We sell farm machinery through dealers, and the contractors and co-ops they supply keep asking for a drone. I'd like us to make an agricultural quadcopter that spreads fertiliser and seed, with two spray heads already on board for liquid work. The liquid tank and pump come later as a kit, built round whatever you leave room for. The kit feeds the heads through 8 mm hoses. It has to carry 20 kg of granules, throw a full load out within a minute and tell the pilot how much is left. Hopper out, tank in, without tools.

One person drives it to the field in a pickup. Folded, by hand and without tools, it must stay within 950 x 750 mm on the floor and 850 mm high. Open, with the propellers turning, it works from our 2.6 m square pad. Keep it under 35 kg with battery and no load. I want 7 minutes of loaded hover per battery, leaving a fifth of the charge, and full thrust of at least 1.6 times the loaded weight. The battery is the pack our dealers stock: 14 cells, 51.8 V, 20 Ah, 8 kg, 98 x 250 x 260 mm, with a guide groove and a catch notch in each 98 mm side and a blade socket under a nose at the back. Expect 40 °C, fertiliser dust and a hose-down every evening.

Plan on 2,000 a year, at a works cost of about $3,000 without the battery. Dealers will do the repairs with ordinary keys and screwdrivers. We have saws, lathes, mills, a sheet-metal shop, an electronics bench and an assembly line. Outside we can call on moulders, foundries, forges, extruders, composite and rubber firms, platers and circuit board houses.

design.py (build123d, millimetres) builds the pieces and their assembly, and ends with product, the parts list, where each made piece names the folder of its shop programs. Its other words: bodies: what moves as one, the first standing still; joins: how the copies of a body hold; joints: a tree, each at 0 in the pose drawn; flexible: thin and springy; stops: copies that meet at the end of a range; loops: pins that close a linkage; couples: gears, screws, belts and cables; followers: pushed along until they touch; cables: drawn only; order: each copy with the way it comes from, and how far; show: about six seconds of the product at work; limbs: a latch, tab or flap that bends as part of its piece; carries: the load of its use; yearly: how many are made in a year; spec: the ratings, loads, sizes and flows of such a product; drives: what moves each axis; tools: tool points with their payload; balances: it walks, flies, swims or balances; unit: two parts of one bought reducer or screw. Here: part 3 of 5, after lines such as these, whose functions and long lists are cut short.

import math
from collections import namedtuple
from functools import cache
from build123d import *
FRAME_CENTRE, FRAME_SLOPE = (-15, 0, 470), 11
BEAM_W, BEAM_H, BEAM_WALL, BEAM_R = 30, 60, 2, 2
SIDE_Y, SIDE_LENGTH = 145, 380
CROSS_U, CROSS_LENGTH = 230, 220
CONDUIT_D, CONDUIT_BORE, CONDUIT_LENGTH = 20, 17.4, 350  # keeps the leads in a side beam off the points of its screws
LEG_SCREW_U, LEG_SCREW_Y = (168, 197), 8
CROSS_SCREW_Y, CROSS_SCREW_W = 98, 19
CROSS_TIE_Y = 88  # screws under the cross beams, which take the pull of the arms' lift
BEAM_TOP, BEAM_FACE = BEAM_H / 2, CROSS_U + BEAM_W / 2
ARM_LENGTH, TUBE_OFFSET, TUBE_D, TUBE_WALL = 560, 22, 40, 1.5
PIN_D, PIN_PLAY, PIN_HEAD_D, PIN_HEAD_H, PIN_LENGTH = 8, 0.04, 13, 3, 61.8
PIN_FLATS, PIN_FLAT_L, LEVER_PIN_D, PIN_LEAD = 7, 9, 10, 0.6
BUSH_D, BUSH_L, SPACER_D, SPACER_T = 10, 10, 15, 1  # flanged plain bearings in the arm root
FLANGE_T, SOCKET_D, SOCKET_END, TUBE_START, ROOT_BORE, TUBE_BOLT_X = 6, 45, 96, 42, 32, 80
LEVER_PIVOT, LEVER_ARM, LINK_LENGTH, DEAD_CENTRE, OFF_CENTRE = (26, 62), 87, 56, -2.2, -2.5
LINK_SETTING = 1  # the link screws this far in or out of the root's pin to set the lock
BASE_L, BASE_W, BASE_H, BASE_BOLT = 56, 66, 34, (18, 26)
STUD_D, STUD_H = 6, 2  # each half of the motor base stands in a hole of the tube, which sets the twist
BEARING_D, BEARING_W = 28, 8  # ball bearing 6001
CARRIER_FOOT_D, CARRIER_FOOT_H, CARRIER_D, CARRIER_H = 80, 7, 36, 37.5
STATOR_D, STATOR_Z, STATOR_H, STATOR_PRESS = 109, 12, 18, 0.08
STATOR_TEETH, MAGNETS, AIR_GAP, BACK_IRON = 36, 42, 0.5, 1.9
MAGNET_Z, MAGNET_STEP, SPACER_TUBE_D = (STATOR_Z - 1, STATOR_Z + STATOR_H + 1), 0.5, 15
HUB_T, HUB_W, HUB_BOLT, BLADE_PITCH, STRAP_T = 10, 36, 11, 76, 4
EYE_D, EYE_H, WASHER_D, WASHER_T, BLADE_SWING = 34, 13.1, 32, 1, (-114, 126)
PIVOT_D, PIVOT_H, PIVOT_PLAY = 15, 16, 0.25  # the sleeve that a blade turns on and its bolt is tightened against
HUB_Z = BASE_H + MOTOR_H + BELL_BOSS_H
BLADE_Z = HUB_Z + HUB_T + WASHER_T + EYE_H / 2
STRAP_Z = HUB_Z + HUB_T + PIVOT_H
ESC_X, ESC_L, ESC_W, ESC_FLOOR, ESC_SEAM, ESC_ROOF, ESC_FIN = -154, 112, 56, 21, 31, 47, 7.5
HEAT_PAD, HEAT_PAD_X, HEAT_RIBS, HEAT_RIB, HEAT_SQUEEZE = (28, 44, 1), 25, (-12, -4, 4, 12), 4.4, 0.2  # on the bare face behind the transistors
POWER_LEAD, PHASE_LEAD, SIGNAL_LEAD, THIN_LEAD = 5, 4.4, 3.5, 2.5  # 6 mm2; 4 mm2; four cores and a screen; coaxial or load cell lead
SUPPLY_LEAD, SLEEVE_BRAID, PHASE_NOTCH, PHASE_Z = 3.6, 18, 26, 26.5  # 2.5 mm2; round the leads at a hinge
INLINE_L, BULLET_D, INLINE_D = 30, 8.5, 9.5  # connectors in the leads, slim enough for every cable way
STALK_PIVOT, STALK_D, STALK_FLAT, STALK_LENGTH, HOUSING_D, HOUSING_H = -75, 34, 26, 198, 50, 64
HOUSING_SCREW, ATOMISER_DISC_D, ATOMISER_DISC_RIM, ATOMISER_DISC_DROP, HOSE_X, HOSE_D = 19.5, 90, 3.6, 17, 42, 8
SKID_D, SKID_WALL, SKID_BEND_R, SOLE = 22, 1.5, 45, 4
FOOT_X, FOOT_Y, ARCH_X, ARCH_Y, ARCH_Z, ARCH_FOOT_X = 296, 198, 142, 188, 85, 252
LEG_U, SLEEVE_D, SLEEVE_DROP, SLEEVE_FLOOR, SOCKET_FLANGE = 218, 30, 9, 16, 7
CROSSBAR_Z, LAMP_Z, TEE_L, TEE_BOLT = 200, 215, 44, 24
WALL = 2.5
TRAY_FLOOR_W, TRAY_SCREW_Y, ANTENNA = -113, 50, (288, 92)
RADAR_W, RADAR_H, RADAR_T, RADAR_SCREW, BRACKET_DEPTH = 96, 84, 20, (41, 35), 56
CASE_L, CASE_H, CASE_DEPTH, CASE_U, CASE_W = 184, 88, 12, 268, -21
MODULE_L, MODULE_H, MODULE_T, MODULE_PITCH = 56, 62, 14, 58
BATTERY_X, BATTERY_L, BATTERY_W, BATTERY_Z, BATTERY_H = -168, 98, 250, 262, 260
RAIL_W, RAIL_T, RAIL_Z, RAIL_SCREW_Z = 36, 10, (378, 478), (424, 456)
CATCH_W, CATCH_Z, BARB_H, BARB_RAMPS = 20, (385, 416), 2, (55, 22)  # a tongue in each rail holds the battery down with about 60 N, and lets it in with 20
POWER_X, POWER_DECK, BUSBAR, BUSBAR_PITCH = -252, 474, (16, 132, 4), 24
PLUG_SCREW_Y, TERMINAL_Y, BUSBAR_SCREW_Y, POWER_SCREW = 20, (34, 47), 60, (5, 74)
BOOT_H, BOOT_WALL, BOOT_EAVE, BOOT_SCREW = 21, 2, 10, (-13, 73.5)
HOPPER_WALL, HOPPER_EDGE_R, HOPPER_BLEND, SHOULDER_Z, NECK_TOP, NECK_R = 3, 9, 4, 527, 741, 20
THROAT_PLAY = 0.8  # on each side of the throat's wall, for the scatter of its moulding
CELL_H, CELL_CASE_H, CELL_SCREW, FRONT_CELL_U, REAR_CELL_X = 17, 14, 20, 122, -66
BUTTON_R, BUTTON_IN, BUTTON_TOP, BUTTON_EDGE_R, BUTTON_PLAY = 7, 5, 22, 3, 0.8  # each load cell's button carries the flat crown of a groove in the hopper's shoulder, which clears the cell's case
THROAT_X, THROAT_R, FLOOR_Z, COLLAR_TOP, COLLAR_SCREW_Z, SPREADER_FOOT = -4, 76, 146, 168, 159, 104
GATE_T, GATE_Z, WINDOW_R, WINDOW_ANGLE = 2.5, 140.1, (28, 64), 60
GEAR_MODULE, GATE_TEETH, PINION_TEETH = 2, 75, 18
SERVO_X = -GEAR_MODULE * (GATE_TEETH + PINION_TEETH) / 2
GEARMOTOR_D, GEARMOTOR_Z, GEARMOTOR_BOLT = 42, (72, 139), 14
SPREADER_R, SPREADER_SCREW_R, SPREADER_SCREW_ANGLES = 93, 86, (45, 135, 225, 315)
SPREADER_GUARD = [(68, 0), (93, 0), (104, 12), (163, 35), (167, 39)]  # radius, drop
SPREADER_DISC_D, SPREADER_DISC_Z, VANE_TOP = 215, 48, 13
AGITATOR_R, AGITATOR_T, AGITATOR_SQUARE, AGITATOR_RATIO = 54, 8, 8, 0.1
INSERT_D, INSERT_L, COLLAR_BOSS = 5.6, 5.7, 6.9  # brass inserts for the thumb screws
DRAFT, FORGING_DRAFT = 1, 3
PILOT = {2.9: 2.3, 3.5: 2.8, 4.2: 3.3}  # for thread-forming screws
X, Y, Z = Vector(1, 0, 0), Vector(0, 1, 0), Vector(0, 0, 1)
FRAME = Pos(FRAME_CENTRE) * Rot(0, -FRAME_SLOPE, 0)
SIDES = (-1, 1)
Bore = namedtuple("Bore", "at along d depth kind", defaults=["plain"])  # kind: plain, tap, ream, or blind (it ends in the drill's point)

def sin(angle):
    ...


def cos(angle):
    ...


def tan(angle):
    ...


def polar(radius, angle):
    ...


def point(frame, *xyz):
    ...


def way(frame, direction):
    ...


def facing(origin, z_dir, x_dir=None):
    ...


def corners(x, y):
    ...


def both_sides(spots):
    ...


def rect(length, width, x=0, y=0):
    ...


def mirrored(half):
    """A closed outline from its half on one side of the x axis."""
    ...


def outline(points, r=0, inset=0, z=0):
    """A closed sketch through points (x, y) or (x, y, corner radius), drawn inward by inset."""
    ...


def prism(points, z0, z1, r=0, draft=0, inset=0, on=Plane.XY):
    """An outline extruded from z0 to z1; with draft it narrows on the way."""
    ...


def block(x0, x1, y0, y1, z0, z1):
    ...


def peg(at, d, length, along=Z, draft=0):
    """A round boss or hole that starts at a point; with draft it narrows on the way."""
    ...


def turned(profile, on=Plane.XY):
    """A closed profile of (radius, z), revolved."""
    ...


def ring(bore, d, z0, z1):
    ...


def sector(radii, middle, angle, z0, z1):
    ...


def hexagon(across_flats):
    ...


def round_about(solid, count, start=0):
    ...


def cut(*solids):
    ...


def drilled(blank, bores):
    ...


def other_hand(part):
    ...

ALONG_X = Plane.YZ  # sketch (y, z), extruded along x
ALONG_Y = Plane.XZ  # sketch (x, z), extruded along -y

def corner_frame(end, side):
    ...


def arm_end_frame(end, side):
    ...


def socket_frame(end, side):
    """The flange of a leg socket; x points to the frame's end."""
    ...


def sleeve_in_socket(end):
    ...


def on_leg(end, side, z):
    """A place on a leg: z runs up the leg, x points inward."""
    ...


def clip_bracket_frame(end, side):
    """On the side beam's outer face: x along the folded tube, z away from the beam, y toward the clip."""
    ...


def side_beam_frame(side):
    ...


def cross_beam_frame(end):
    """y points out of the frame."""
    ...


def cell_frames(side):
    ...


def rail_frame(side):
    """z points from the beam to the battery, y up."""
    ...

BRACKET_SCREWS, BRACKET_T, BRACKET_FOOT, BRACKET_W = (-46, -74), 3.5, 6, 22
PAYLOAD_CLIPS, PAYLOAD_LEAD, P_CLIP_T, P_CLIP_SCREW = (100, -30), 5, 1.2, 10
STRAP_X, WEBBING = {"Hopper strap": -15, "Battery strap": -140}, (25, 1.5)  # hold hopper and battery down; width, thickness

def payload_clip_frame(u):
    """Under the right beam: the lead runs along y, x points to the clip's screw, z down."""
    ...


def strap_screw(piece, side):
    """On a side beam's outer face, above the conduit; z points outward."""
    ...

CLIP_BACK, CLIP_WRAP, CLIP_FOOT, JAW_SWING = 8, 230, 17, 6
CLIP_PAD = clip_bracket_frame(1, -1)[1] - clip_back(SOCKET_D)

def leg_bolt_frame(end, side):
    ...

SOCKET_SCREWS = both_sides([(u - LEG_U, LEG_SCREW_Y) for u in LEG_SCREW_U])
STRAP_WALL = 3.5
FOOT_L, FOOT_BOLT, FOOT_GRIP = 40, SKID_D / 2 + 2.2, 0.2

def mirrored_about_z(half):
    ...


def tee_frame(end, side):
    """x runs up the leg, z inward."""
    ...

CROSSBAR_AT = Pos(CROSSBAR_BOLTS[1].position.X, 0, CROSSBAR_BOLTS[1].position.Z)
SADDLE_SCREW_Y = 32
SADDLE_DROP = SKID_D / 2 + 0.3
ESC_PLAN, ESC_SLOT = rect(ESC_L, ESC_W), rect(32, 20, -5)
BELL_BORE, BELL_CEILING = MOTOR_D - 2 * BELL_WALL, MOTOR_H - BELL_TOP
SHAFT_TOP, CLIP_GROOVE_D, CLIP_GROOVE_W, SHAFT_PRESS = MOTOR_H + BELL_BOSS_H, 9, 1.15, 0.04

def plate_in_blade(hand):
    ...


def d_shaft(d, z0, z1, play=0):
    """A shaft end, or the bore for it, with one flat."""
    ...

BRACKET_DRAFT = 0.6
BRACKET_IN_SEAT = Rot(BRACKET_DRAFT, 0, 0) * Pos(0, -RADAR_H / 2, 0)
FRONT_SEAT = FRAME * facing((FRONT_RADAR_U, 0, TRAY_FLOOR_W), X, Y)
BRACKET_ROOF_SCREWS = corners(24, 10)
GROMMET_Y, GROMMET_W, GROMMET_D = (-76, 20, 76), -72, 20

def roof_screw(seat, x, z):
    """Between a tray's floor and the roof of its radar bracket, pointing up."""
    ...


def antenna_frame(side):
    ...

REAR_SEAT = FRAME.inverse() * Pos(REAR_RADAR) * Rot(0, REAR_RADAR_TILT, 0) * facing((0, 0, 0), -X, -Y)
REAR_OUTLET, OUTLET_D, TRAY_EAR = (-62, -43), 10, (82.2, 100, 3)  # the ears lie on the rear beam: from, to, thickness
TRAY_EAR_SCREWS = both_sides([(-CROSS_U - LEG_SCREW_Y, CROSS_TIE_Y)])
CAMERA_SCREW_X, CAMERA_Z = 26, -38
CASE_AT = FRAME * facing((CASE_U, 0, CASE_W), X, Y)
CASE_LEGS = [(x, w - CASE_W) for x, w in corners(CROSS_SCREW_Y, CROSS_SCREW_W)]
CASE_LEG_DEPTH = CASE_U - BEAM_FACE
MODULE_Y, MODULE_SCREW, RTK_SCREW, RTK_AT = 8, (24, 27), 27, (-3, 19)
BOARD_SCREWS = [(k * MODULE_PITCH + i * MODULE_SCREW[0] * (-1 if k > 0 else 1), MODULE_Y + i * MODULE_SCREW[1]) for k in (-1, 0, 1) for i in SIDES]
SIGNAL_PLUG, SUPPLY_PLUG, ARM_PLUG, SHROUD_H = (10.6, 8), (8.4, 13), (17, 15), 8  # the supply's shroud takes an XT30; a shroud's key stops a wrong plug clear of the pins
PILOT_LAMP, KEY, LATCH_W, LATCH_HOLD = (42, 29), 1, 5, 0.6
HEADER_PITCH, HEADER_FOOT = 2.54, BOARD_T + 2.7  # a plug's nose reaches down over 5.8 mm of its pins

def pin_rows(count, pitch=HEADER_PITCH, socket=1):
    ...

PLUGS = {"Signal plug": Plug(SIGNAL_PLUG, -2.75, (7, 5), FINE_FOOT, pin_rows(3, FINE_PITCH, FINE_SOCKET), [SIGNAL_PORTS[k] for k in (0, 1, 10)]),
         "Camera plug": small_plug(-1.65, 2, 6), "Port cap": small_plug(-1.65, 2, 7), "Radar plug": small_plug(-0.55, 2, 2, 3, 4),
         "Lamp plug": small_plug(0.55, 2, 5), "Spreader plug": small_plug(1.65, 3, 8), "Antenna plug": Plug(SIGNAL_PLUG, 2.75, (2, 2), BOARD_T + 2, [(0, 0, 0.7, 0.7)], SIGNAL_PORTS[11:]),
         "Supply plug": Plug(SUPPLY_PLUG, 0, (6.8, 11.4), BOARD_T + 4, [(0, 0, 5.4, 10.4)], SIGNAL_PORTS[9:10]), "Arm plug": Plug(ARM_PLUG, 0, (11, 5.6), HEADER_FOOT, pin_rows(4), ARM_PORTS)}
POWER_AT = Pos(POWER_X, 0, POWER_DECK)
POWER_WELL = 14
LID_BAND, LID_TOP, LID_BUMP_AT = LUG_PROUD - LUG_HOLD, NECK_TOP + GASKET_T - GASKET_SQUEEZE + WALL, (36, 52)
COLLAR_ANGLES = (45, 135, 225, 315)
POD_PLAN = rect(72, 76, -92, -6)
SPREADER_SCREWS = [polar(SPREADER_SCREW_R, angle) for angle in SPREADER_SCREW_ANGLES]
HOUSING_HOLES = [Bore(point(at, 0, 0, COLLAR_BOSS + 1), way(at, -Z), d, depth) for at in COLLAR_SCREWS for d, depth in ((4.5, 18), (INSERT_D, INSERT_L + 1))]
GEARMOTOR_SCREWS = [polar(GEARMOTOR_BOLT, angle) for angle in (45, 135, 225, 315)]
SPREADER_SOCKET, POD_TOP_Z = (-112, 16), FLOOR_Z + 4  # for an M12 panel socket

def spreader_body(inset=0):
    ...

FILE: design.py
@cache
def spreader_housing_blank():
    inner, outer = THROAT_R - HOPPER_WALL - THROAT_PLAY, THROAT_R + THROAT_PLAY
    with BuildPart() as housing:
        add(spreader_body())
        cut(peg((0, 0, FLOOR_Z), 2 * outer + 0.2, 10), spreader_body(3) - peg((0, 0, FLOOR_Z - 3), 2 * THROAT_R + 6, 10))
        add(turned([(outer, FLOOR_Z - 1), (outer + 3.2, FLOOR_Z - 1), (outer + 2.9, COLLAR_TOP), (outer + 0.3, COLLAR_TOP)]))
        add(turned([(inner - 3.6, FLOOR_Z - 1), (inner - 0.3, FLOOR_Z - 1), (inner - 0.6, COLLAR_TOP - 2), (inner - 3.3, COLLAR_TOP - 2)]))
        add([prism(rect(COLLAR_BOSS - 2, 11, THROAT_R + 1.2 + COLLAR_BOSS / 2), FLOOR_Z - 2, COLLAR_TOP - 3, 0, 0.6).rotate(Axis.Z, angle) for angle in COLLAR_ANGLES])
        add(ring(GEARMOTOR_D - 6, GEARMOTOR_D, GEARMOTOR_Z[1], FLOOR_Z - 1))
        for x, y in SPREADER_SCREWS:
            add(peg((x, y, FLOOR_Z - 6), 8.8, FLOOR_Z - 6 - SPREADER_FOOT, -Z, 0.6) & spreader_body(1))
            cut(peg((x, y, SPREADER_FOOT), PILOT[3.5] + 0.2, 20, Z, 0.6))
        cut(*(sector(WINDOW_R, middle, WINDOW_ANGLE, FLOOR_Z - 3, FLOOR_Z) for middle in (90, 270)))
        cut(peg((0, 0, FLOOR_Z - 3), 13, 3), *(peg((x, y, FLOOR_Z - 3), 4.3, 3) for x, y in GEARMOTOR_SCREWS))
        cut(peg((*SPREADER_SOCKET, FLOOR_Z), 12.3, 5))
    return housing.part


def make_spreader_housing():
    return drilled(spreader_housing_blank(), HOUSING_HOLES)


SERVO_AT = Pos(SERVO_X, 0, FLOOR_Z - 18.1) * Rot(0, 0, 90)
SERVO_SCREWS = [(x, y) for x in (-34.85, 14.65) for y in (-5, 5)]  # standard servo ears
CHUTE_R, BASE_T = 67, 3

def make_spreader_base():
    """Closes the housing from below, carries the servo, and bears the gate on the rim of its chute."""
    low = SPREADER_FOOT - BASE_T
    with BuildPart() as base:
        add(peg((0, 0, low), 2 * SPREADER_R, BASE_T))
        add(prism(POD_PLAN, low, SPREADER_FOOT, 16))
        add(turned([(CHUTE_R - 1, low + 1), (CHUTE_R + 2.6, low + 1), (CHUTE_R + 2.1, GATE_Z - 0.1), (CHUTE_R, GATE_Z - 0.1)]))
        for x, y in SERVO_SCREWS:
            top = point(SERVO_AT, x, y, 0)
            add(peg((top.X, top.Y, low + 1), 7.6, top.Z - low - 1, Z, 0.6))
            cut(peg(top, PILOT[3.5] + 0.25, 24, -Z, 0.6))
        cut(peg((0, 0, low), 2 * CHUTE_R - 2 + 0.4, 3, Z), Plane(SERVO_AT) * block(-30.8, 10.6, -10.5, 10.5, -30, -20))
        cut(*(peg((x, y, low), 3.8, BASE_T) for x, y in SPREADER_SCREWS))
        cut(prism([(17, 116, 3), (25, 116, 3), (26, GATE_Z + 1), (16, GATE_Z + 1)], -75, -55, on=ALONG_X))
    return base.part


def gear_outline(teeth, first=0, count=None):
    """Involute flanks of count teeth, the first with its middle at that angle; pressure angle 20 degrees."""
    pitch_r = GEAR_MODULE * teeth / 2
    base_r, root_r, tip_r = pitch_r * cos(20), pitch_r - 1.25 * GEAR_MODULE, pitch_r + GEAR_MODULE
    involute = lambda r: math.degrees(math.tan(a := math.acos(min(base_r / r, 1))) - a)
    half = lambda r: 90 / teeth - math.degrees(0.08 / pitch_r) + involute(pitch_r) - involute(r)
    radii = [root_r, pitch_r - 0.6 * GEAR_MODULE, pitch_r, pitch_r + 0.55 * GEAR_MODULE, tip_r]
    return [polar(r, first + 360 * k / teeth + j * half(r)) for k in range(count or teeth) for j, flank in ((-1, radii), (1, radii[::-1])) for r in flank]


GATE_RIM = GEAR_MODULE * (GATE_TEETH / 2 - 1.25)
GATE_BORE = GEARMOTOR_D + 0.4


def gate_teeth():
    return gear_outline(GATE_TEETH, 180 - 15 * 360 / GATE_TEETH, 18)


def make_gate():
    """Drawn open; turning it by the windows' angle shuts it."""
    with BuildPart() as gate:
        with BuildSketch():
            Circle(GATE_RIM)
            Polygon(*gate_teeth(), (0, 0), align=None)
            Circle(GATE_BORE / 2, mode=Mode.SUBTRACT)
        extrude(amount=GATE_T)
        cut(*(sector(WINDOW_R, middle, WINDOW_ANGLE - 4, 0, GATE_T) for middle in (90, 270)))
    return gate.part


SPLINE_D, SPLINE_ROOT, SPLINE_TEETH, SPLINE_PLAY = 5.9, 5.4, 25, 0.06  # the standard servo spline 25T
PINION_Z, PINION_T, PINION_SOCKET, PINION_HUB = GATE_Z - 0.3, 3, 3.5, 4.8


def servo_spline(play=0):
    return [polar(((SPLINE_ROOT if k % 2 else SPLINE_D) + play) / 2, 180 * k / SPLINE_TEETH) for k in range(2 * SPLINE_TEETH)]


def pinion_teeth():
    return gear_outline(PINION_TEETH, 180 / PINION_TEETH)


def make_gate_pinion():
    with BuildPart() as pinion:
        with BuildSketch():
            Polygon(*pinion_teeth(), align=None)
        extrude(amount=PINION_T)
        add(peg((0, 0, 0), 10, PINION_HUB))
        cut(prism(servo_spline(SPLINE_PLAY), 0, PINION_SOCKET), peg((0, 0, 0), 3.2, PINION_HUB))
    return pinion.part


GUARD_SHEET = 1
SPREADER_GUARD_HOLES = [Bore((x, y, 1), -Z, 3.8, 3) for x, y in SPREADER_SCREWS]


def make_spreader_guard():
    """Spun; z = 0 is the upper face of its flange."""
    with BuildPart() as guard:
        with BuildSketch(Plane.XZ):
            with BuildLine():
                Polyline(*((r, -drop - GUARD_SHEET) for r, drop in SPREADER_GUARD))
                offset(amount=GUARD_SHEET, side=Side.LEFT)
            make_face()
        revolve(axis=Axis.Z)
    return drilled(guard.part, SPREADER_GUARD_HOLES)


def make_spreader_disc():
    r = SPREADER_DISC_D / 2
    with BuildPart() as disc:
        add(turned([(0, 0), (r, 0), (r, 3), (8.4, 3), (8.2, 8), (0, 8)]))
        add(round_about(prism(rect(r - 26, 2.6, (r + 24) / 2), 2, VANE_TOP, 0, DRAFT), 6))
        add(round_about(prism([(16, 1), (16, -6), (r - 4, -1), (r - 4, 1)], -1, 1, on=ALONG_Y), 12, 15))
        add(ring(29, 34, -6, 1))
        cut(d_shaft(10, 0, 8, 0.1))
    return disc.part


def make_agitator():
    """A steel bar on a square; it bears the gearmotor's whole 20 N m."""
    with BuildPart() as agitator:
        with BuildSketch():
            add(Face(outline(mirrored(mirrored_about_z([(AGITATOR_R, 2.5, 2), (14, 6, 8), (7, 10.5, 6)])))))
            RectangleRounded(AGITATOR_SQUARE + 0.2, AGITATOR_SQUARE + 0.2, 1, mode=Mode.SUBTRACT)
        extrude(amount=AGITATOR_T)
    return agitator.part


# ======== Standard parts and bought units, drawn simply

def solid_of(*solids, less=()):
    with BuildPart() as piece:
        add(list(solids))
        if less:
            cut(*less)
    return piece.part


def shank(d, length):
    return [(d / 2, 0), (d / 2, 0.12 * d - length), (0.38 * d, -length), (0, -length)]


def make_cap_screw(d, length):
    head = {3: 5.5, 4: 7, 5: 8.5, 6: 10}[d] / 2
    return solid_of(turned([(0, d), (0.9 * head, d), (head, 0.9 * d), (head, 0), *shank(d, length)]), less=[prism(hexagon(0.8 * d), 0.45 * d, d)])


def make_button_screw(d, length):
    head, high = {3: 5.7, 4: 7.6, 6: 10.5, 8: 14}[d] / 2, 0.55 * d
    return solid_of(turned([(0, high), (0.42 * head, high), (0.72 * head, 0.75 * high), (0.91 * head, 0.4 * high), (head, 0.15 * high), (head, 0), *shank(d, length)]),
                    less=[prism(hexagon(0.62 * d), 0.4 * high, high)])


def make_tapping_screw(d, length):
    head, high = 0.95 * d, 0.83 * d
    body = turned([(0, high), (0.66 * head, high), (head, 0.58 * high), (head, 0), (d / 2, 0), (d / 2, 0.8 * d - length), (0.1 * d, -length), (0, -length)])
    return solid_of(body, less=round_about(block(-0.5 * d, 0.5 * d, -0.1 * d, 0.1 * d, 0.45 * high, high), 4)[:2])


def make_lock_nut(d):
    flats, high, whole = {3: (5.5, 2.4, 4), 4: (7, 3.2, 5), 5: (8, 4.7, 6.2), 6: (10, 5.2, 7), 8: (13, 6.8, 9.2)}[d]
    return solid_of(prism(hexagon(flats), 0, high), turned([(0, high), (0.47 * flats, high), (0.4 * flats, whole), (0, whole)]), less=[peg((0, 0, 0), d, whole)])


def make_washer(bore, d, thickness):
    return solid_of(ring(bore, d, 0, thickness))


def make_wave_washer():
    """Three waves, at its working height."""
    rise = (PIVOT_H - EYE_H - 2 * WASHER_T - 0.25) / 2
    rims = [Edge.make_spline([(*polar(d / 2, angle), rise * (1 + cos(3 * angle))) for angle in range(0, 360, 10)], periodic=True) for d in (PIVOT_D + 0.2, 22)]
    with BuildPart() as washer:
        extrude(Face.make_surface_from_curves(*rims), amount=0.25, dir=Z)
    return washer.part


def make_heat_pad():
    return solid_of(prism(rect(*HEAT_PAD[:2], HEAT_PAD_X), 0, HEAT_PAD[2]))


def make_shaft_clip():
    return solid_of(ring(CLIP_GROOVE_D, 18.5, 0, 1.1), less=[prism([(0, -3.8), (10, -5), (10, 5), (0, 3.8)], 0, 2)])


def make_wing_screw():
    wing = prism(mirrored_about_z([(3, 1), (15, 7, 2), (12, 16, 3), (3, 6)]), -1.1, 1.1, on=ALONG_Y)
    return solid_of(turned([(0, 7), (4.2, 7), (5.5, 0), *shank(5, 40)]), wing)


def make_lock_link():
    """A hexagon stud, from the flat of the root's pin. Once it is set, the screw through the lever's pin keeps it from turning."""
    return solid_of(prism(hexagon(7), LINK_SETTING, LINK_LENGTH), turned([(0, LINK_SETTING), (2, LINK_SETTING), *shank(4, PIN_FLATS)[1:]]), less=[peg((0, 0, LINK_LENGTH), 4, 12, -Z)])


TUBE_END = ARM_LENGTH + BASE_L / 2


def make_arm_tube(twist):
    """Along x from the hinge. The slot lies under the controller, and two holes take the studs of the motor base."""
    studs = Plane(Rot(twist, 0, 0)) * peg((ARM_LENGTH, 0, -TUBE_D), STUD_D + 0.05, 2 * TUBE_D)
    slot = prism(ESC_SLOT, 10, 30, 8, on=Plane(Rot(twist, 0, 0) * Pos(ARM_LENGTH + ESC_X, 0, 0)))
    return solid_of(peg((TUBE_START, 0, 0), TUBE_D, TUBE_END - TUBE_START, X), less=[peg((0, 0, 0), TUBE_D - 2 * TUBE_WALL, 700, X), slot, studs, peg((TUBE_BOLT_X, -30, 0), 4.3, 60, Y)])


def make_stator():
    low, high, r = STATOR_Z, STATOR_Z + STATOR_H, STATOR_D / 2
    tooth = sector((r - 1.6, r), 0, 8, low, high) + prism(rect(11.5, 5.8, r - 7.3), low - 2.5, high + 2.5, 1.5)
    return solid_of(ring(CARRIER_D, 44, low, high), ring(76, 83.8, low, high), *round_about(block(20, 39, -2, 2, low, high), 6, 30), *round_about(tooth, STATOR_TEETH))


def make_magnet_ring():
    (low, high), r = MAGNET_Z, BELL_BORE / 2 - 0.04
    return solid_of(ring(2 * (r - BACK_IRON), 2 * r, low, high), *round_about(sector((STATOR_D / 2 + AIR_GAP, r - 0.5), 0, 6.7, low, high), MAGNETS))


ATOMISER_FLANGE, ATOMISER_MOTOR_H = 3, 52


def make_atomiser_motor():
    """Sealed, with a flange that closes the stalk; z = 0 is the stalk's foot."""
    ears = [peg((x, y, -ATOMISER_FLANGE), 7.8, ATOMISER_FLANGE) for x, y in corners(HOUSING_SCREW, HOUSING_SCREW)]
    return solid_of(peg((0, 0, -ATOMISER_FLANGE), HOUSING_D, ATOMISER_FLANGE), peg((0, 0, 0), 42, ATOMISER_MOTOR_H), *ears,
                    less=[peg((0, 0, -4), 8.2, 24), *(peg((x, y, -4), 3.8, 5) for x, y in corners(HOUSING_SCREW, HOUSING_SCREW))])


def make_atomiser_shaft():
    seat = 7 - ATOMISER_DISC_DROP
    return solid_of(peg((0, 0, seat), 8, 19.9 - seat), d_shaft(6, seat - 6.8, seat), peg((0, 0, seat - 6.8), 4, 6, -Z))


def make_atomiser_valve():
    """A diaphragm shut-off valve with a push fitting above and a spout that ends over the disc's well."""
    foot = -ATOMISER_FLANGE
    plate = prism(mirrored([(15, 24, 4), (25, 24, 4), (HOSE_X + 8, 7, 6)]), foot - 2, foot)
    knob = [peg((HOSE_X + 6, 0, 18), 20, 14, X), peg((HOSE_X + 20, 0, 18), 12, 6, X), *(peg((HOSE_X + 9, 10 * cos(45 * k), 18 + 10 * sin(45 * k)), 4, 10, X) for k in range(8))]
    return solid_of(plate, peg((HOSE_X, 0, foot - 7), 19, 44), prism(rect(22, 22, HOSE_X - 1), 34, 56, 5), *knob, peg((HOSE_X, 0, foot - 4), 5, HOSE_X - 11, -X),
                    less=[peg((HOSE_X, 0, 56), HOSE_D + 0.2, 12, -Z), peg((HOSE_X, 0, 50), 4, 58, -Z), peg((HOSE_X, 0, foot - 4), 3, HOSE_X, -X),
                          *(peg((HOUSING_SCREW, j * HOUSING_SCREW, foot - 3), 3.8, 4) for j in SIDES)])


def make_radar():
    holes = [peg((x, y, z), d, RADAR_T) for x, y in corners(*RADAR_SCREW) for z, d in ((0, 3.8), (4, 7.6))]
    return solid_of(prism(rect(RADAR_W, RADAR_H), 0, RADAR_T - 3, 7, DRAFT), prism(rect(RADAR_W - 24, RADAR_H - 10), RADAR_T - 3, RADAR_T, 4, 20), less=holes)


CAMERA_DROP, CAMERA_R = 22, 18


def make_camera_mount():
    """x across, y forward, z down from the radar bracket."""
    cheek = [(-12, 1), (12, 1), (10, CAMERA_DROP + 9, 9), (-10, CAMERA_DROP + 9, 9)]
    return solid_of(prism(rect(68, 26), 0, 3, 6), *(prism(cheek, i * 16.3, i * 22, on=ALONG_X) for i in SIDES),
                    less=[peg((-20, 0, CAMERA_DROP), 6.1, 40, X), *(peg((i * CAMERA_SCREW_X, 0, 0), 3.2, 3) for i in SIDES)])


def make_camera_head():
    ball = Solid.make_sphere(CAMERA_R) & block(-16, 16, -20, 20, -20, 20)
    return solid_of(ball, peg((-19.9, 0, 0), 6, 39.8, X), peg((0, 0, 0), 17, CAMERA_R + 1, Y), less=[peg((0, CAMERA_R + 1, 0), 13, 1.5, -Y)])


def make_right_lamp():
    """Eight LEDs in a finned body, on a lug for the tee's bolt."""
    bolt = Pos(-(tee_frame(1, -1) * Pos(0, 0, TEE_BOLT)).position) * tee_frame(1, -1) * Pos(0, 0, TEE_BOLT)
    body = prism(rect(30, 76, 27), -8, 12, 5, on=ALONG_X)
    return solid_of(Plane(bolt) * prism([(-8, -8, 7.9), (8, -8, 7.9), (8, 20), (-8, 20)], -SKID_D / 2, SKID_D / 2, on=ALONG_Y), body,
                    *(block(-15, -7, y - 1, y + 1, -34, 34) for y in (17, 22, 27, 32, 37)),
                    less=[Plane(bolt) * peg((0, -15, 0), 4.3, 30, Y), *(peg((12, y, z), 10, 3, -X, 35) for y in (21, 33) for z in (-25.5, -8.5, 8.5, 25.5))])


def make_left_lamp():
    return other_hand(make_right_lamp())


def make_radio_antenna():
    whip = Plane(Pos(0, 0, -20) * Rot(0, FRAME_SLOPE, 0)) * turned([(0, 0), (5, 0), (3.5, -128, 3), (0, -128)])
    return solid_of(peg((0, 0, 0), 6, 11), peg((0, 0, 0), 12, 20, -Z), Pos(0, 0, -20) * Solid.make_sphere(6.4), whip)


def make_rtk_antenna():
    """Helical, potted in a sleeve that fits the pod of the front cover; z = 0 is its top."""
    r = 13.5 - WALL - 0.05
    return solid_of(turned([(0, 0), (r, 0, 1.5), (r + 36 * tan(2.5), -36), (0, -36)]))


def make_compass():
    """Compass and second receiver in a puck that fits the dome of the front cover; z = 0 is its top."""
    return solid_of(turned([(0, 0), (30, 0, 3), (32, -14), (0, -14)]))


def make_module():
    """A sealed plug-in module; its open face lies on the connector board."""
    holes = [peg((x, y, z), d, MODULE_T) for x, y in corners(*MODULE_SCREW) for z, d in ((0, 3.2), (4, 6.4))]
    return solid_of(prism(rect(MODULE_L, MODULE_H), 0, MODULE_T, 4, 2),
                    less=[prism(mirrored([(-19, 29), (19, 29), (19, 22), (26, 22)]) + [(-19, -22), (-26, -22), (-26, 22), (-19, 22)], 0, 7.5), *holes])


def make_rtk_module():
    """Its socket passes the case and takes the pins of the board."""
    low = HEADER_FOOT - CASE_DEPTH
    return solid_of(prism(rect(46, 40), 0, 11, 3, 2), prism(rect(62, 9), 0, 3, 4), prism(rect(16, 5.6), low, 0, 0.5),
                    less=[*(peg((i * RTK_SCREW, 0, 0), 3.2, 3) for i in SIDES), *(prism(rect(*hole, x, y), low, 0) for x, y, *hole in pin_rows(6))])


PLUG_H = 15


def make_plug(kind):
    """A keyed plug with a sealing bead. Its nose passes the case and takes the pins, and its latch hooks under the case's face; z = 0 is the floor of its shroud."""
    size, key, nose, foot, contacts, _ = PLUGS[kind]
    low, wall = foot - CASE_DEPTH, size[1] / 2 + 1.6
    latch = [(wall + 0.15, PLUG_H - 4), (wall + 0.15, -WALL - 0.05), (wall - LATCH_HOLD, -WALL - 0.05), (wall + 0.4, -WALL - 2), (wall + 1.35, -WALL - 2), (wall + 1.35, PLUG_H - 4)]
    return solid_of(prism(rect(*size), 0, SHROUD_H + 0.5, 2, 0, 0.1), prism(rect(*size), SHROUD_H - 0.9, SHROUD_H - 0.1, 2, 0, -0.04), prism(rect(*size), SHROUD_H + 0.5, PLUG_H, 2, 6, -0.6),
                    prism(rect(*nose), low, 0, min(min(nose) / 2 - 0.01, 1.2)), prism(latch, -LATCH_W / 2, LATCH_W / 2, on=ALONG_X),
                    block(-LATCH_W / 2, LATCH_W / 2, 0, wall + 1, SHROUD_H + 1.5, SHROUD_H + 3),
                    less=[prism(rect(KEY + 0.2, 2 * KEY + 0.2, key, -size[1] / 2), 0, SHROUD_H - 0.9), *(prism(rect(*hole, x, y), low, 0) for x, y, *hole in contacts)])


def make_inline_connector(d, lead):
    """Plug and socket, mated, on a lead along z."""
    r, half, neck = d / 2, INLINE_L / 2, lead / 2 + 0.6
    side = [(lead / 2, half), (neck, half), (r, half - 4), (r, 0.4), (r - 0.5, 0.4)]
    return solid_of(turned(mirrored(side)))


def make_hinge_bush():
    """Its flange lies on z = 0."""
    r, bore, flange = BUSH_D / 2 + 0.02, PIN_D / 2 + 0.02, SPACER_D / 2
    return solid_of(turned([(bore, SPACER_T - BUSH_L), (r - 0.3, SPACER_T - BUSH_L), (r, SPACER_T - BUSH_L + 0.8), (r, 0), (flange, 0), (flange, 0.4), (flange - 1, SPACER_T), (bore + 0.5, SPACER_T), (bore, 0.5)]))


def make_thumb_screw():
    return solid_of(turned([(0, 6), (5.5, 6), (6, 5.5), (6, 2), (4, 2), (4, 0), *shank(4, 16)]), less=round_about(peg((6.2, 0, 2), 1.2, 4), 16))


def make_grommet(d):
    """Closed by a skin that grips its lead."""
    r, lip, bore, lead = d / 2, 0.625 * d, 0.35 * d, SIGNAL_LEAD / 2
    return solid_of(turned([(bore, -2), (lip, -2, 0.8), (lip, 0), (r, 0), (r, WALL), (lip, WALL), (lip, WALL + 2, 0.8), (bore, WALL + 2), (bore, 1.8), (lead, 1.8), (lead, 0.8), (bore, 0.8)]))


def make_p_clip():
    """The lead runs along y; both legs lie under the screw."""
    r = PAYLOAD_LEAD / 2 + P_CLIP_T
    return solid_of(peg((0, -5, r), 2 * r, 10, Y), prism(rect(15, 10, 7.5), 0, 2 * P_CLIP_T), less=[peg((0, -5, r), PAYLOAD_LEAD, 10, Y), peg((P_CLIP_SCREW, 0, 0), 4.4, 3)])


LEG_LEAD_X = (SKID_D + SIGNAL_LEAD) / 2 + 0.1


def make_cable_tie():
    """Round a leg (the z axis) and the lead beside it."""
    with BuildPart() as tie:
        for grown, mode in ((1.2, Mode.ADD), (0, Mode.SUBTRACT)):
            leg, lead = SKID_D / 2 + grown, SIGNAL_LEAD / 2 + 0.1 + grown
            angle = math.degrees(math.acos((leg - lead) / LEG_LEAD_X))
            add(peg((0, 0, 0), 2 * leg, 3.6) + prism(mirrored([polar(leg, angle), (LEG_LEAD_X + lead * cos(angle), lead * sin(angle))]), 0, 3.6) + peg((LEG_LEAD_X, 0, 0), 2 * lead, 3.6), mode=mode)
        add(block(-3.2, 3.2, SKID_D / 2 + 0.5, SKID_D / 2 + 5, -1.3, 4.9))
    return tie.part


# The inner face of the webbing, (y, z), from the beam's edge to the top. The hopper's strap is slack, the battery's is tight
STRAP_LINES = {"Hopper strap": [(160, 503.5), (151, 652), (123.6, LID_TOP + 0.8), (74.5, LID_TOP + 4.3)], "Battery strap": [(160, 479), (117.2, BATTERY_Z + BATTERY_H)]}


def make_strap(piece):
    """Webbing with an eyelet at each end, its buckle shut; z is the height above the ground."""
    (width, thick), line, eyelet = WEBBING, STRAP_LINES[piece], strap_screw(piece, 1).position.Z
    foot, top = eyelet - 10, line[-1][1]
    inside = mirrored_about_z([(line[0][0], foot - 5), *line])
    return solid_of(prism(inside, -width / 2, width / 2, inset=-thick, on=ALONG_X), prism(rect(34, 60), top + 0.5, top + 9, 5),
                    less=[prism(inside, -width, width, on=ALONG_X), block(-width, width, -200, 200, foot - 10, foot), peg((0, -200, eyelet), 4.5, 400, Y)])


def make_supply_fuse():
    """A sealed holder with a cap; its lead runs along x, and its back is self-adhesive."""
    return solid_of(prism(rect(44, 14), 0, 14, 3), prism(rect(24, 12), 14, 24, 3), less=[peg((-22, 0, 7), SUPPLY_LEAD, 44, X)])


SOCKET_COLLAR, SOCKET_NOSE, SOCKET_TAIL = 3, 9, 6.5


def make_payload_socket():
    """Its collar, with an O-ring under it, bears on z = 0."""
    return solid_of(prism(hexagon(15), 0, SOCKET_COLLAR), peg((0, 0, -SOCKET_TAIL), 12, SOCKET_TAIL + SOCKET_COLLAR + SOCKET_NOSE), less=[peg((0, 0, -SOCKET_TAIL), PAYLOAD_LEAD + 1, 5)])


def make_socket_nut():
    return solid_of(prism(hexagon(15), 0, 3), less=[peg((0, 0, 0), 12, 3)])


def make_payload_plug():
    lead = PAYLOAD_LEAD / 2
    return solid_of(turned([(6, 0), (7.5, 0), (7.5, 13), (6.5, 14), (6.5, 28), (3.5, 40), (lead, 40), (lead, 30), (0, 30), (0, SOCKET_NOSE + 0.5), (6, SOCKET_NOSE + 0.5)]))


PLUG_FLANGE, PLUG_NECK, PLUG_BODY_H, NOSE_REACH = 4, (42, 30), 19, 110


def make_battery_plug():
    blades = [block(x - 1, x + 1, -11, 11, PLUG_BODY_H, PLUG_BODY_H + 11) for x in (-14, -10, 10, 14)] + [peg((0, y, PLUG_BODY_H), 3, 9) for y in (-8, 0, 8)]
    return solid_of(prism(rect(42, 50), 0, PLUG_FLANGE, 4), prism(rect(*PLUG_NECK), PLUG_FLANGE, PLUG_BODY_H, 3), *blades, less=[peg((x, y, 0), 4.3, PLUG_FLANGE) for x, y in corners(BUSBAR_PITCH / 2, PLUG_SCREW_Y)])


def make_battery():
    """z = 0 is its underside. The nose, with its socket, reaches back over the plug. Each groove has a funnel, and a notch for the catch of its rail."""
    plan, top, nose_z = rect(BATTERY_L, BATTERY_W), BATTERY_H, POWER_DECK + BUSBAR[2] + PLUG_BODY_H - BATTERY_Z
    socket = POWER_X - BATTERY_X
    with BuildPart() as battery:
        add(prism(plan, 0, top - 14, 10))
        add(prism(plan, top - 14, top, 10, 30))
        add(prism([(-40, nose_z), (-NOSE_REACH, nose_z), (-NOSE_REACH, top - 16, 4), (-NOSE_REACH + 14, top - 4, 4), (-40, top - 2)], -38, 38, on=ALONG_Y))
        add([prism(rect(20, 30, x, y), 0, -4, 4, 15) for x, y in corners(30, 92)])
        cut(prism(rect(34, 25, socket), nose_z, nose_z + 12), prism(rect(38, 29, socket), nose_z, nose_z + 2, 0, 45))
        floor, half = SIDE_Y - BEAM_W / 2 - RAIL_T - 0.4, RAIL_W / 2 + 0.3
        groove = mirrored_about_z([(half + 6, 0), (half, 14), (half, RAIL_Z[1] - BATTERY_Z)])
        for j in SIDES:
            cut(prism(groove, j * floor, j * (floor + 14), on=ALONG_Y), prism([(j * (floor - 3), 0), (j * floor, 0), (j * floor, 10)], -half, half, on=ALONG_X))
            cut(block(-CATCH_W / 2, CATCH_W / 2, j * (floor - 3), j * floor, CATCH_Z[0] + 1.2 - BATTERY_Z, CATCH_Z[0] + 11 - BATTERY_Z))
        cut(*(prism(rect(2.5, 3, x, j * BATTERY_W / 2), 16, top - 46) for x in (-33, -26, 26, 33) for j in SIDES))
        cut(*(prism(rect(6, 9, i * BATTERY_L / 2, y), 14, top - 60) for i in SIDES for y in range(-96, 97, 16)))
        cut(prism(rect(58, 150), top - 26, top, 8) - prism(rect(22, 160), top - 10, top))
        cut(peg((0, -96, top - 1.5), 16, 2), *(peg((x, 96, top - 1), 4, 2) for x in (-15, -5, 5, 15)))
    return battery.part


LUG_RISE, LUG_REACH = 20, 16


def make_ring_lug():
    barrel = Plane(Pos(5, 0, 0.2) * Rot(0, -LUG_RISE, 0))
    return solid_of(prism(rect(11, 8.4, 1.3), 0, 1, 3), barrel * block(0, 5, -2.5, 2.5, 0, 1), barrel * peg((3, 0, 3.4), 6.8, LUG_REACH - 8, X), less=[peg((0, 0, -1), 4.3, 3), barrel * peg((5, 0, 3.4), 5.1, 12, X)])


def make_load_cell():
    """Its button lies toward y."""
    button = Pos(0, BUTTON_IN) * turned([(0, CELL_CASE_H), (BUTTON_R - 0.1, CELL_CASE_H), (BUTTON_R - 0.1, BUTTON_TOP, BUTTON_EDGE_R), (0, BUTTON_TOP)])
    return solid_of(prism(rect(52, 24), 0, 4, 4), prism(rect(29, 24), 4, CELL_CASE_H, 2), button, less=[peg((i * CELL_SCREW, 0, 0), 4.5, 4) for i in SIDES])


GEARMOTOR_TOP = FLOOR_Z - 3
AGITATOR_Z, SHAFTS_MEET = FLOOR_Z + 8, 120


def make_gearmotor():
    """Sealed, with a fast shaft below and a slow one above; it hangs under the floor of the throat."""
    low, high = GEARMOTOR_Z
    return solid_of(turned([(0, low), (14, low), (GEARMOTOR_D / 2, low + 5), (GEARMOTOR_D / 2, high - 0.2), (GEARMOTOR_D / 2 - 3.1, high - 0.2), (GEARMOTOR_D / 2 - 3.1, GEARMOTOR_TOP), (0, GEARMOTOR_TOP)]),
                    less=[peg((0, 0, low), 12.1, 80), *(peg((x, y, GEARMOTOR_TOP), 4, 10, -Z) for x, y in GEARMOTOR_SCREWS)])


def make_gearmotor_shaft():
    seat = SPREADER_DISC_Z + 8
    return solid_of(peg((0, 0, seat), 12, SHAFTS_MEET - 0.1 - seat), d_shaft(10, seat - 7.8, seat), peg((0, 0, seat - 7.8), 8, 11.2, -Z))


def make_agitator_shaft():
    return solid_of(peg((0, 0, SHAFTS_MEET), 12, AGITATOR_Z - SHAFTS_MEET), prism(rect(AGITATOR_SQUARE, AGITATOR_SQUARE), AGITATOR_Z, AGITATOR_Z + 7.8, 1.2), peg((0, 0, AGITATOR_Z + 7.8), 6, 9))


def make_servo_case():
    """Standard servo: the ears' underside is z = 0, the output's axis is z."""
    return solid_of(prism(rect(40.4, 20, -10.1), -26.7, 10, 1), prism(rect(54.5, 20, -10.1), 0, 2.5, 1.6), peg((0, 0, 10), 13, 1.6),
                    less=[peg((0, 0, 9.6), 6.3, 2), *(peg((x, y, 0), 4.4, 2.5) for x, y in SERVO_SCREWS)])


def make_servo_output():
    return solid_of(prism(servo_spline(), 9.6, 15.4), less=[peg((0, 0, 9.9), 3, 6)])


# ======== Assembly: every copy's place and body, and the step at which it goes in

PLACES, BODIES, JOINS, JOINTS, LOOPS, STOPS, DRIVES, LIMBS, FOLLOWERS, ORDER = {}, {"frame": []}, [], [], [], [], [], [], [], []
# Every machine screw without a lock nut goes in with thread locker, which isn't drawn
ARMS = {"front right": (1, -1), "front left": (1, 1), "rear left": (-1, 1), "rear right": (-1, -1)}
ROTOR_POSE = {"front right": -34, "front left": 86, "rear left": 5, "rear right": 15}


def xyz(vector):
    return [round(v, 4) + 0.0 for v in Vector(vector)]


def copy(piece, at=Location(), body="frame"):
    PLACES.setdefault(piece, []).append(at)
    name = f"{piece}-{len(PLACES[piece])}"
    BODIES.setdefault(body, []).append(name)
    return name


def put(steps, copies, direction=None, travel=0):
    steps.append({"put": copies} if direction is None else {"put": copies, "from": xyz(direction), "travel": travel})


def fit(steps, piece, at=Location(), direction=Z, travel=30, body="frame"):
    """Places one copy; it comes in along a direction of its own axes, or is the first of its group."""
    name = copy(piece, at, body)
    put(steps, [name], way(at, direction) if steps else None, travel)
    return name


def fasten(steps, piece, places, body="frame", sunk=0, aside=None):
    """Screws or nuts that go in along their own z, some into a well, some after a move from the side."""
    names, size = [copy(piece, at, body) for at in places], piece.rpartition("x")[2]
    travel = sunk + (float(size) + 2 if size[0].isdigit() else 12)
    if aside:
        steps.append({"put": names, "path": [xyz(way(places[0], Z) * travel), xyz(aside)]})
    elif all(way(at, Z).dot(way(places[0], Z)) > 0.99999 for at in places):
        put(steps, names, way(places[0], Z), travel)
    else:
        for name, at in zip(names, places):
            put(steps, [name], way(at, Z), travel)
    return names


def spots(frame, plan, z, up=1):
    return [frame * facing((x, y, z), Z * up, X) for x, y in plan]


def bolt_through(steps, screw, nut, frame, half, along=Y, body="frame"):
    fasten(steps, screw, [frame * facing(along * half, along)], body)
    fasten(steps, nut, [frame * facing(along * -half, -along)], body)


def bring(steps, name, group, direction, travel):
    steps.append({"group": name, "steps": group})
    put(steps, ["@" + name], direction, travel)


def hinge(name, on, moves, at, axis=Z, **words):
    JOINTS.append({"name": name, "type": "hinge", "on": on, "moves": moves, "at": xyz(at.position), "axis": xyz(way(at, axis)), **words})


def drive(joint, by, rated, peak, rpm):
    DRIVES.append({"joint": joint, "by": by, "rated": rated, "peak": peak, "speed": rpm * 6, "brake": False})


def jaws(clip, size, held):
    """Both jaws of a clip spring aside for what it holds."""
    (d, width, wall), (piece, _, number) = size, clip.rpartition("-")
    at = PLACES[piece][int(number) - 1]
    for j, letter in zip(SIDES, "ab"):
        name, root = f"{clip} jaw {letter}", j * (CLIP_FOOT / 2 + 1)
        box = [[-width, min(root, j * d), -d], [width, max(root, j * d), d]]
        LIMBS.append({"name": name, "of": clip, "box": box, "at": xyz(point(at, 0, root, -math.sqrt(((d + wall) / 2) ** 2 - root**2))), "axis": xyz(way(at, X * -j)), "range": [0, JAW_SWING]})
        FOLLOWERS.append({"joint": name, "between": [name, held], "toward": -1})


def build_frame():
    corner = lambda end, side: ("Right corner" if side < 0 else "Left corner", corner_frame(end, side), Y * side, 35)
    fit(ORDER, "Front beam", cross_beam_frame(1))
    named = {(1, side): fit(ORDER, *corner(1, side)) for side in SIDES}
    for side, piece in zip(SIDES, ("Right beam", "Left beam")):
        JOINS.append([fit(ORDER, "Conduit", side_beam_frame(side) * facing((-CONDUIT_LENGTH / 2, 0, 0), X), -Z, 20), named[1, side], "glue"])
        fit(ORDER, piece, side_beam_frame(side), -X, SIDE_LENGTH)
    rear = []
    fit(rear, "Rear beam", cross_beam_frame(-1))
    named |= {(-1, side): fit(rear, *corner(-1, side)) for side in SIDES}
    bring(ORDER, "rear end", rear, way(FRAME, -X), 35)
    fasten(ORDER, "Button screw M4x12", spots(FRAME, [(u, y + j * LEG_SCREW_Y) for u, y in corners(LEG_SCREW_U[0], SIDE_Y) for j in SIDES], BEAM_TOP))
    fasten(ORDER, "Button screw M4x12", spots(FRAME, [(u + i * LEG_SCREW_Y, y) for u, y in corners(CROSS_U, CROSS_TIE_Y) for i in SIDES], -BEAM_TOP, -1))
    fasten(ORDER, "Screw M4x12", [FRAME * facing((-BEAM_FACE, y, w), -X) for y, w in corners(CROSS_SCREW_Y, CROSS_SCREW_W)])
    return named


TIE_Z, RADAR_LEAD_RUN = 290, [(24, -118, 6), (10, -RADAR_H / 2 - 26, -SADDLE_DROP - 8)]

def build_landing_gear():
    skids = {}
    for side, piece in zip(SIDES, ("Right skid", "Left skid")):
        steps = []
        skids[side] = fit(steps, piece)
        for end, socket in zip(SIDES, ("Rear socket", "Front socket")):
            fit(steps, socket, socket_frame(end, side), way(sleeve_in_socket(end), Z), 60)
            bolt_through(steps, "Button screw M4x35", "Lock nut M4", leg_bolt_frame(end, side), SLEEVE_D / 2, Y * (side * end))
            foot = Pos(end * FOOT_X, side * FOOT_Y, SOLE + SKID_D / 2)
            JOINS.append([fit(steps, "Foot pad", foot, -Z, 40), skids[side], "clamp"])
            bolt_through(steps, "Button screw M4x35", "Lock nut M4", foot * Pos(0, 0, FOOT_BOLT), SKID_D / 2 + STRAP_WALL - FOOT_GRIP - 0.15, Y * side)
        bring(ORDER, piece.lower(), steps, way(FRAME, -Z), 40)
        fasten(ORDER, "Screw M4x20", [at for end in SIDES for at in spots(socket_frame(end, side), SOCKET_SCREWS[:2], -SOCKET_FLANGE, -1)])
        fasten(ORDER, "Screw M4x20", [at for end in SIDES for at in spots(socket_frame(end, side), SOCKET_SCREWS[2:], -SOCKET_FLANGE, -1)])
    for end, side in corners(1, 1):
        fit(ORDER, "Tee", tee_frame(end, side), -Z, 50)
        bolt_through(ORDER, "Button screw M4x35", "Lock nut M4", tee_frame(end, side), SKID_D / 2 + STRAP_WALL, Y * (side * -end))
    down = way(tee_frame(-1, 1), -X)
    fit(ORDER, "Crossbar", CROSSBAR_AT, Vector(down.X, 0, down.Z).normalized(), 30)
    for side, piece in zip(SIDES, ("Right lamp", "Left lamp")):
        fit(ORDER, piece, Pos(point(tee_frame(1, side), 0, 0, TEE_BOLT)), way(tee_frame(1, side), Z), 30)
    for end, side in corners(1, 1):
        bolt_through(ORDER, "Button screw M4x35", "Lock nut M4", tee_frame(end, side) * Pos(0, 0, TEE_BOLT), SKID_D / 2 + STRAP_WALL - 0.2, Y * (side * -end))
    fit(ORDER, "Radar saddle", CROSSBAR_AT)
    fasten(ORDER, "Tapping screw 4.2x13", spots(CROSSBAR_AT, both_sides([(0, SADDLE_SCREW_Y)]), SKID_D / 2 + 3))
    mount_radar(ORDER, CROSSBAR_AT * facing((0, 0, -SADDLE_DROP), -Z, X))
    a, b = (point(CROSSBAR_AT, *spot) for spot in RADAR_LEAD_RUN)
    in_lead(ORDER, "Signal connector", [Plane((a + b) / 2, b - a, (b - a).cross(X)).location], X, 20)
    ties = {copy("Cable tie", on_leg(end, side, TIE_Z)): skids[side] for end, side in ((1, -1), (1, 1), (-1, -1))}
    ORDER.append({"put": list(ties), "in_place": "tied"})
    JOINS.extend([tie, skid_tube, "tie"] for tie, skid_tube in ties.items())


def mount_radar(steps, at):
    fit(steps, "Radar", at)
    fasten(steps, "Tapping screw 3.5x13", spots(at, corners(*RADAR_SCREW), 4))


def build_frame_fittings():
    cells, clips, rails = [], {}, []
    for side in SIDES:
        rails.append(fit(ORDER, "Battery rail", rail_frame(side)))
        fasten(ORDER, "Tapping screw 4.2x9.5", spots(rail_frame(side), [(0, z) for z in RAIL_SCREW_Z], 3), sunk=7, aside=Z * 120)
        rear, front = cell_frames(side)
        fit(ORDER, "Cell seat", rear)
        for at, screw in ((rear, "Tapping screw 4.2x38"), (front, "Tapping screw 4.2x13")):
            cells.append(fit(ORDER, "Load cell", at * Rot(0, 0, 90 + 90 * side)))
            fasten(ORDER, screw, spots(at, [(i * CELL_SCREW, 0) for i in SIDES], 4))
        for end in SIDES:
            at, reach = clip_bracket_frame(end, side)
            steps = []
            fit(steps, "Clip bracket", at)
            clips[end, side] = fit(steps, "Arm clip", at * Pos(0, 0, reach))
            fasten(steps, "Tapping screw 2.9x9.5", spots(at, [(0, j * 5) for j in SIDES], CLIP_PAD - BRACKET_T, -1))
            bring(ORDER, f"stowage clip {len(clips)}", steps, way(at, Z), 30)
            fasten(ORDER, "Tapping screw 4.2x13", spots(at, [(0, y) for y in BRACKET_SCREWS], BRACKET_FOOT))
    for u in PAYLOAD_CLIPS:
        fit(ORDER, "Cable clip", payload_clip_frame(u))
        fasten(ORDER, "Tapping screw 4.2x9.5", spots(payload_clip_frame(u), [(P_CLIP_SCREW, 0)], 2 * P_CLIP_T))
    return cells, clips, rails


def build_tray(piece, at, seat):
    steps = []
    tray = fit(steps, piece, at)
    bracket = seat * BRACKET_IN_SEAT
    fit(steps, "Radar bracket", bracket, -Y)
    fasten(steps, "Tapping screw 4.2x13", [roof_screw(seat, x, z) * Pos(0, 0, WALL) for x, z in BRACKET_ROOF_SCREWS])
    mount_radar(steps, bracket)
    return steps, tray


CAMERA_AT = FRONT_SEAT * BRACKET_IN_SEAT * Pos(0, -RADAR_H / 2, 0) * Rot(BRACKET_DRAFT, 0, 0) * facing((0, 0, CAMERA_Z), -Y, X)


def port(spot):
    return CASE_AT * Pos(*spot, CASE_DEPTH)


def build_nose():
    steps, tray = build_tray("Front tray", Location(), FRONT_SEAT)
    head = CAMERA_AT * Pos(0, 0, CAMERA_DROP)
    camera = [copy("Camera mount", CAMERA_AT), copy("Camera head", head * Rot(FRAME_SLOPE, 0, 0), "camera")]
    put(steps, camera, way(CAMERA_AT, Z), 20)
    fasten(steps, "Tapping screw 2.9x9.5", spots(CAMERA_AT, [(i * CAMERA_SCREW_X, 0) for i in SIDES], 3))
    hinge("camera", "frame", "camera", head, X, range=[-15, 80])
    drive("camera", camera, 0.08, 0.15, 15)
    for side in SIDES:
        fit(steps, "Radio antenna", antenna_frame(side), -Z)
        fasten(steps, "Lock nut M6", [antenna_frame(side) * Pos(0, 0, WALL)])
    for y in GROMMET_Y:
        JOINS.append([fit(steps, "Grommet", FRAME * facing((BEAM_FACE, y, GROMMET_W), X), -Z, 10), tray, "snap"])
    bring(ORDER, "front tray", steps, way(FRAME, X), 40)
    fasten(ORDER, "Tapping screw 4.2x9.5", [FRAME * facing((BEAM_FACE + WALL, side * TRAY_SCREW_Y, 0), X) for side in SIDES])

    steps = []
    case = fit(steps, "Avionics case", CASE_AT)
    fit(steps, "Connector board", CASE_AT, -Z, 40)
    for k, piece in zip((-1, 0, 1), ("Power module", "Flight controller", "Radio module")):
        fit(steps, piece, CASE_AT * facing((k * MODULE_PITCH, MODULE_Y, 0), -Z, X), Z, 40)
    fasten(steps, "Tapping screw 2.9x13", spots(CASE_AT, BOARD_SCREWS, -4, -1))
    fit(steps, "RTK module", port(RTK_AT))
    fasten(steps, "Tapping screw 2.9x9.5", spots(port(RTK_AT), [(i * RTK_SCREW, 0) for i in SIDES], 3))
    ORDER.append({"group": "avionics", "steps": steps})
    ORDER.append({"put": ["@avionics"], "path": [xyz(way(FRAME, X) * 10), xyz(way(FRAME, Z) * 120)]})
    fasten(ORDER, "Screw M4x16", spots(CASE_AT, CASE_LEGS, 3 - CASE_LEG_DEPTH))
    for piece, kind in PLUGS.items():
        plugs = [copy(piece, port(spot)) for spot in kind.ports]
        put(ORDER, plugs, way(CASE_AT, Z), 18)
        JOINS.extend([plug, case, "snap"] for plug in plugs)


def lug_frame(bar, side, k):
    return POWER_AT * Pos(bar * BUSBAR_PITCH / 2, side * TERMINAL_Y[k], BUSBAR[2]) * Rot(0, 0, 180 - side * 10)


def on_rear_wall(y, w):
    """Inside the rear tray's front wall, which leans by its draft."""
    return FRAME * facing((-BEAM_FACE - (BEAM_TOP - w) / 90, y, w), (-90, 0, 1), Y) * Pos(0, 0, WALL)


FUSE_AT = on_rear_wall(56, 0)


def build_tail():
    steps, tray = build_tray("Rear tray", FRAME, FRAME * REAR_SEAT)
    JOINS.append([fit(steps, "Small grommet", FRAME * facing((-BEAM_FACE - 0.8, *REAR_OUTLET), -X), -Z, 10), tray, "snap"])
    JOINS.append([fit(steps, "Supply fuse", FUSE_AT, Z, 10), tray, "glue"])
    bring(ORDER, "rear tray", steps, way(FRAME, -X), 60)
    fasten(ORDER, "Button screw M4x16", spots(FRAME, TRAY_EAR_SCREWS, BEAM_TOP + TRAY_EAR[2]))
    fit(ORDER, "Power housing", POWER_AT)
    fasten(ORDER, "Tapping screw 4.2x13", spots(POWER_AT, both_sides([POWER_SCREW]), -POWER_WELL - 1.5))
    for bar in SIDES:
        fit(ORDER, "Busbar", POWER_AT * Pos(bar * BUSBAR_PITCH / 2, 0, 0))
    fasten(ORDER, "Tapping screw 3.5x13", spots(POWER_AT, corners(BUSBAR_PITCH / 2, BUSBAR_SCREW_Y), BUSBAR[2]))
    fit(ORDER, "Battery plug", POWER_AT * Pos(0, 0, BUSBAR[2]))
    fasten(ORDER, "Button screw M4x8", spots(POWER_AT, corners(BUSBAR_PITCH / 2, PLUG_SCREW_Y), BUSBAR[2] + PLUG_FLANGE))
    for bar in SIDES:
        lugs = [lug_frame(bar, side, k) for side in SIDES for k in (0, 1)]
        put(ORDER, [copy("Ring lug", at) for at in lugs], Z, 20)
        fasten(ORDER, "Button screw M4x6", [at * Pos(0, 0, 1) for at in lugs])
    fit(ORDER, "Busbar cover", POWER_AT, Z, 40)
    fasten(ORDER, "Tapping screw 3.5x13", spots(POWER_AT, both_sides([BOOT_SCREW]), 3), sunk=BOOT_H)


def build_motor(name, at, arm, steps):
    rotor, fixed, turning = name + " rotor", [], []
    carrier = fit(fixed, "Stator carrier", at, body=arm)
    stator = fit(fixed, "Stator", at, Z, 30, arm)
    JOINS.append([stator, carrier, "press"])
    inners = []
    for z, direction in ((0, -Z), (CARRIER_H - BEARING_W, Z)):
        outer, inner = copy("Bearing outer ring", at * Pos(0, 0, z), arm), copy("Bearing inner ring", at * Pos(0, 0, z), rotor)
        put(fixed, [outer, inner], way(at, direction), 12)
        JOINS.append([outer, carrier, "press"])
        inners.append(inner)
        if not z:
            fit(fixed, "Bearing spacer", at * Pos(0, 0, BEARING_W), Z, CARRIER_H, rotor)
    fit(fixed, "Shim", at * Pos(0, 0, CARRIER_H), body=rotor)
    spun = rotor_frame(name)
    bell = fit(turning, "Motor bell", spun * Pos(0, 0, BASE_H), body=rotor)
    magnets = fit(turning, "Magnet ring", spun * Pos(0, 0, BASE_H), -Z, 35, rotor)
    shaft = fit(turning, "Motor shaft", spun * Pos(0, 0, BASE_H), Z, 55, rotor)
    JOINS.extend([[magnets, bell, "glue"], [shaft, bell, "press"], *([inner, shaft, "glue"] for inner in inners)])
    bring(fixed, name + " bell", turning, way(at, Z), 50)
    JOINS.append([fit(fixed, "Shaft clip", at * Pos(0, 0, -1.1), -X, 20, rotor), shaft, "snap"])
    bring(steps, name + " motor", fixed, way(at, Z), 20)
    hinge(rotor, arm, rotor, at, Z * spin(name))
    drive(rotor, [stator, magnets], 5.5, 10, 3200)


def spin(name):
    end, side = ARMS[name]
    return -end * side


def rotor_frame(name):
    at = arm_end_frame(*ARMS[name])
    along = way(at, X)
    return at * Rot(0, 0, ROTOR_POSE[name] - math.degrees(math.atan2(along.Y, along.X)))


def build_propeller(name):
    at, rotor = rotor_frame(name), name + " rotor"
    fit(ORDER, "Propeller hub", at * Pos(0, 0, HUB_Z), body=rotor)
    fasten(ORDER, "Screw M4x16", spots(at, corners(HUB_BOLT, HUB_BOLT), HUB_Z + HUB_T), rotor)
    for k, letter in enumerate("ab"):
        pivot, body = at * Rot(0, 0, 180 * k) * Pos(BLADE_PITCH / 2, 0, BLADE_Z), f"{name} blade {letter}"
        for piece in ("Pivot sleeve", "Blade washer"):
            fit(ORDER, piece, pivot * Pos(0, 0, -EYE_H / 2 - WASHER_T), body=rotor)
        moulding = []
        plate = fit(moulding, "Root plate", pivot * plate_in_blade(spin(name)), body=body)
        blade = fit(moulding, "Anticlockwise blade" if spin(name) > 0 else "Clockwise blade", pivot, body=body)
        JOINS.append([blade, plate, "overmould"])
        bring(ORDER, body, moulding, way(pivot, Z), 30)
        washer = fit(ORDER, "Blade washer", pivot * Pos(0, 0, EYE_H / 2), body=rotor)
        fit(ORDER, "Wave washer", pivot * Pos(0, 0, EYE_H / 2 + WASHER_T), body=rotor)
        hinge(body, rotor, body, pivot, range=sorted(spin(name) * angle for angle in BLADE_SWING), holds_by=[washer, blade])
    fit(ORDER, "Propeller strap", at * Pos(0, 0, STRAP_Z), body=rotor)
    fasten(ORDER, "Button screw M8x30", spots(at, [(i * BLADE_PITCH / 2, 0) for i in SIDES], STRAP_Z + STRAP_T), rotor)


def blades_stowed(name):
    """The rotor and blade angles at which both blades lie inward along the arm."""
    along = way(arm_end_frame(*ARMS[name]), X)
    turn = (math.degrees(math.atan2(along.Y, along.X)) + 90 - ROTOR_POSE[name] + 180) % 360 - 180
    return {name + " rotor": round(turn * spin(name), 1), name + " blade a": 90, name + " blade b": -90}


STOWED = {joint: angle for name in ARMS for joint, angle in blades_stowed(name).items()}


def in_lead(steps, piece, places, direction, travel, body="frame"):
    """Connectors, which hang in their leads; each lies along the x axis of its place."""
    put(steps, [copy(piece, at * facing((0, 0, 0), X), body) for at in places], direction, travel)


INLINE_X, SIGNAL_Z, BULLET_X, BULLET_Z, ATOMISER_LANE = -38, 9, -76, 25.5, (9, -9)
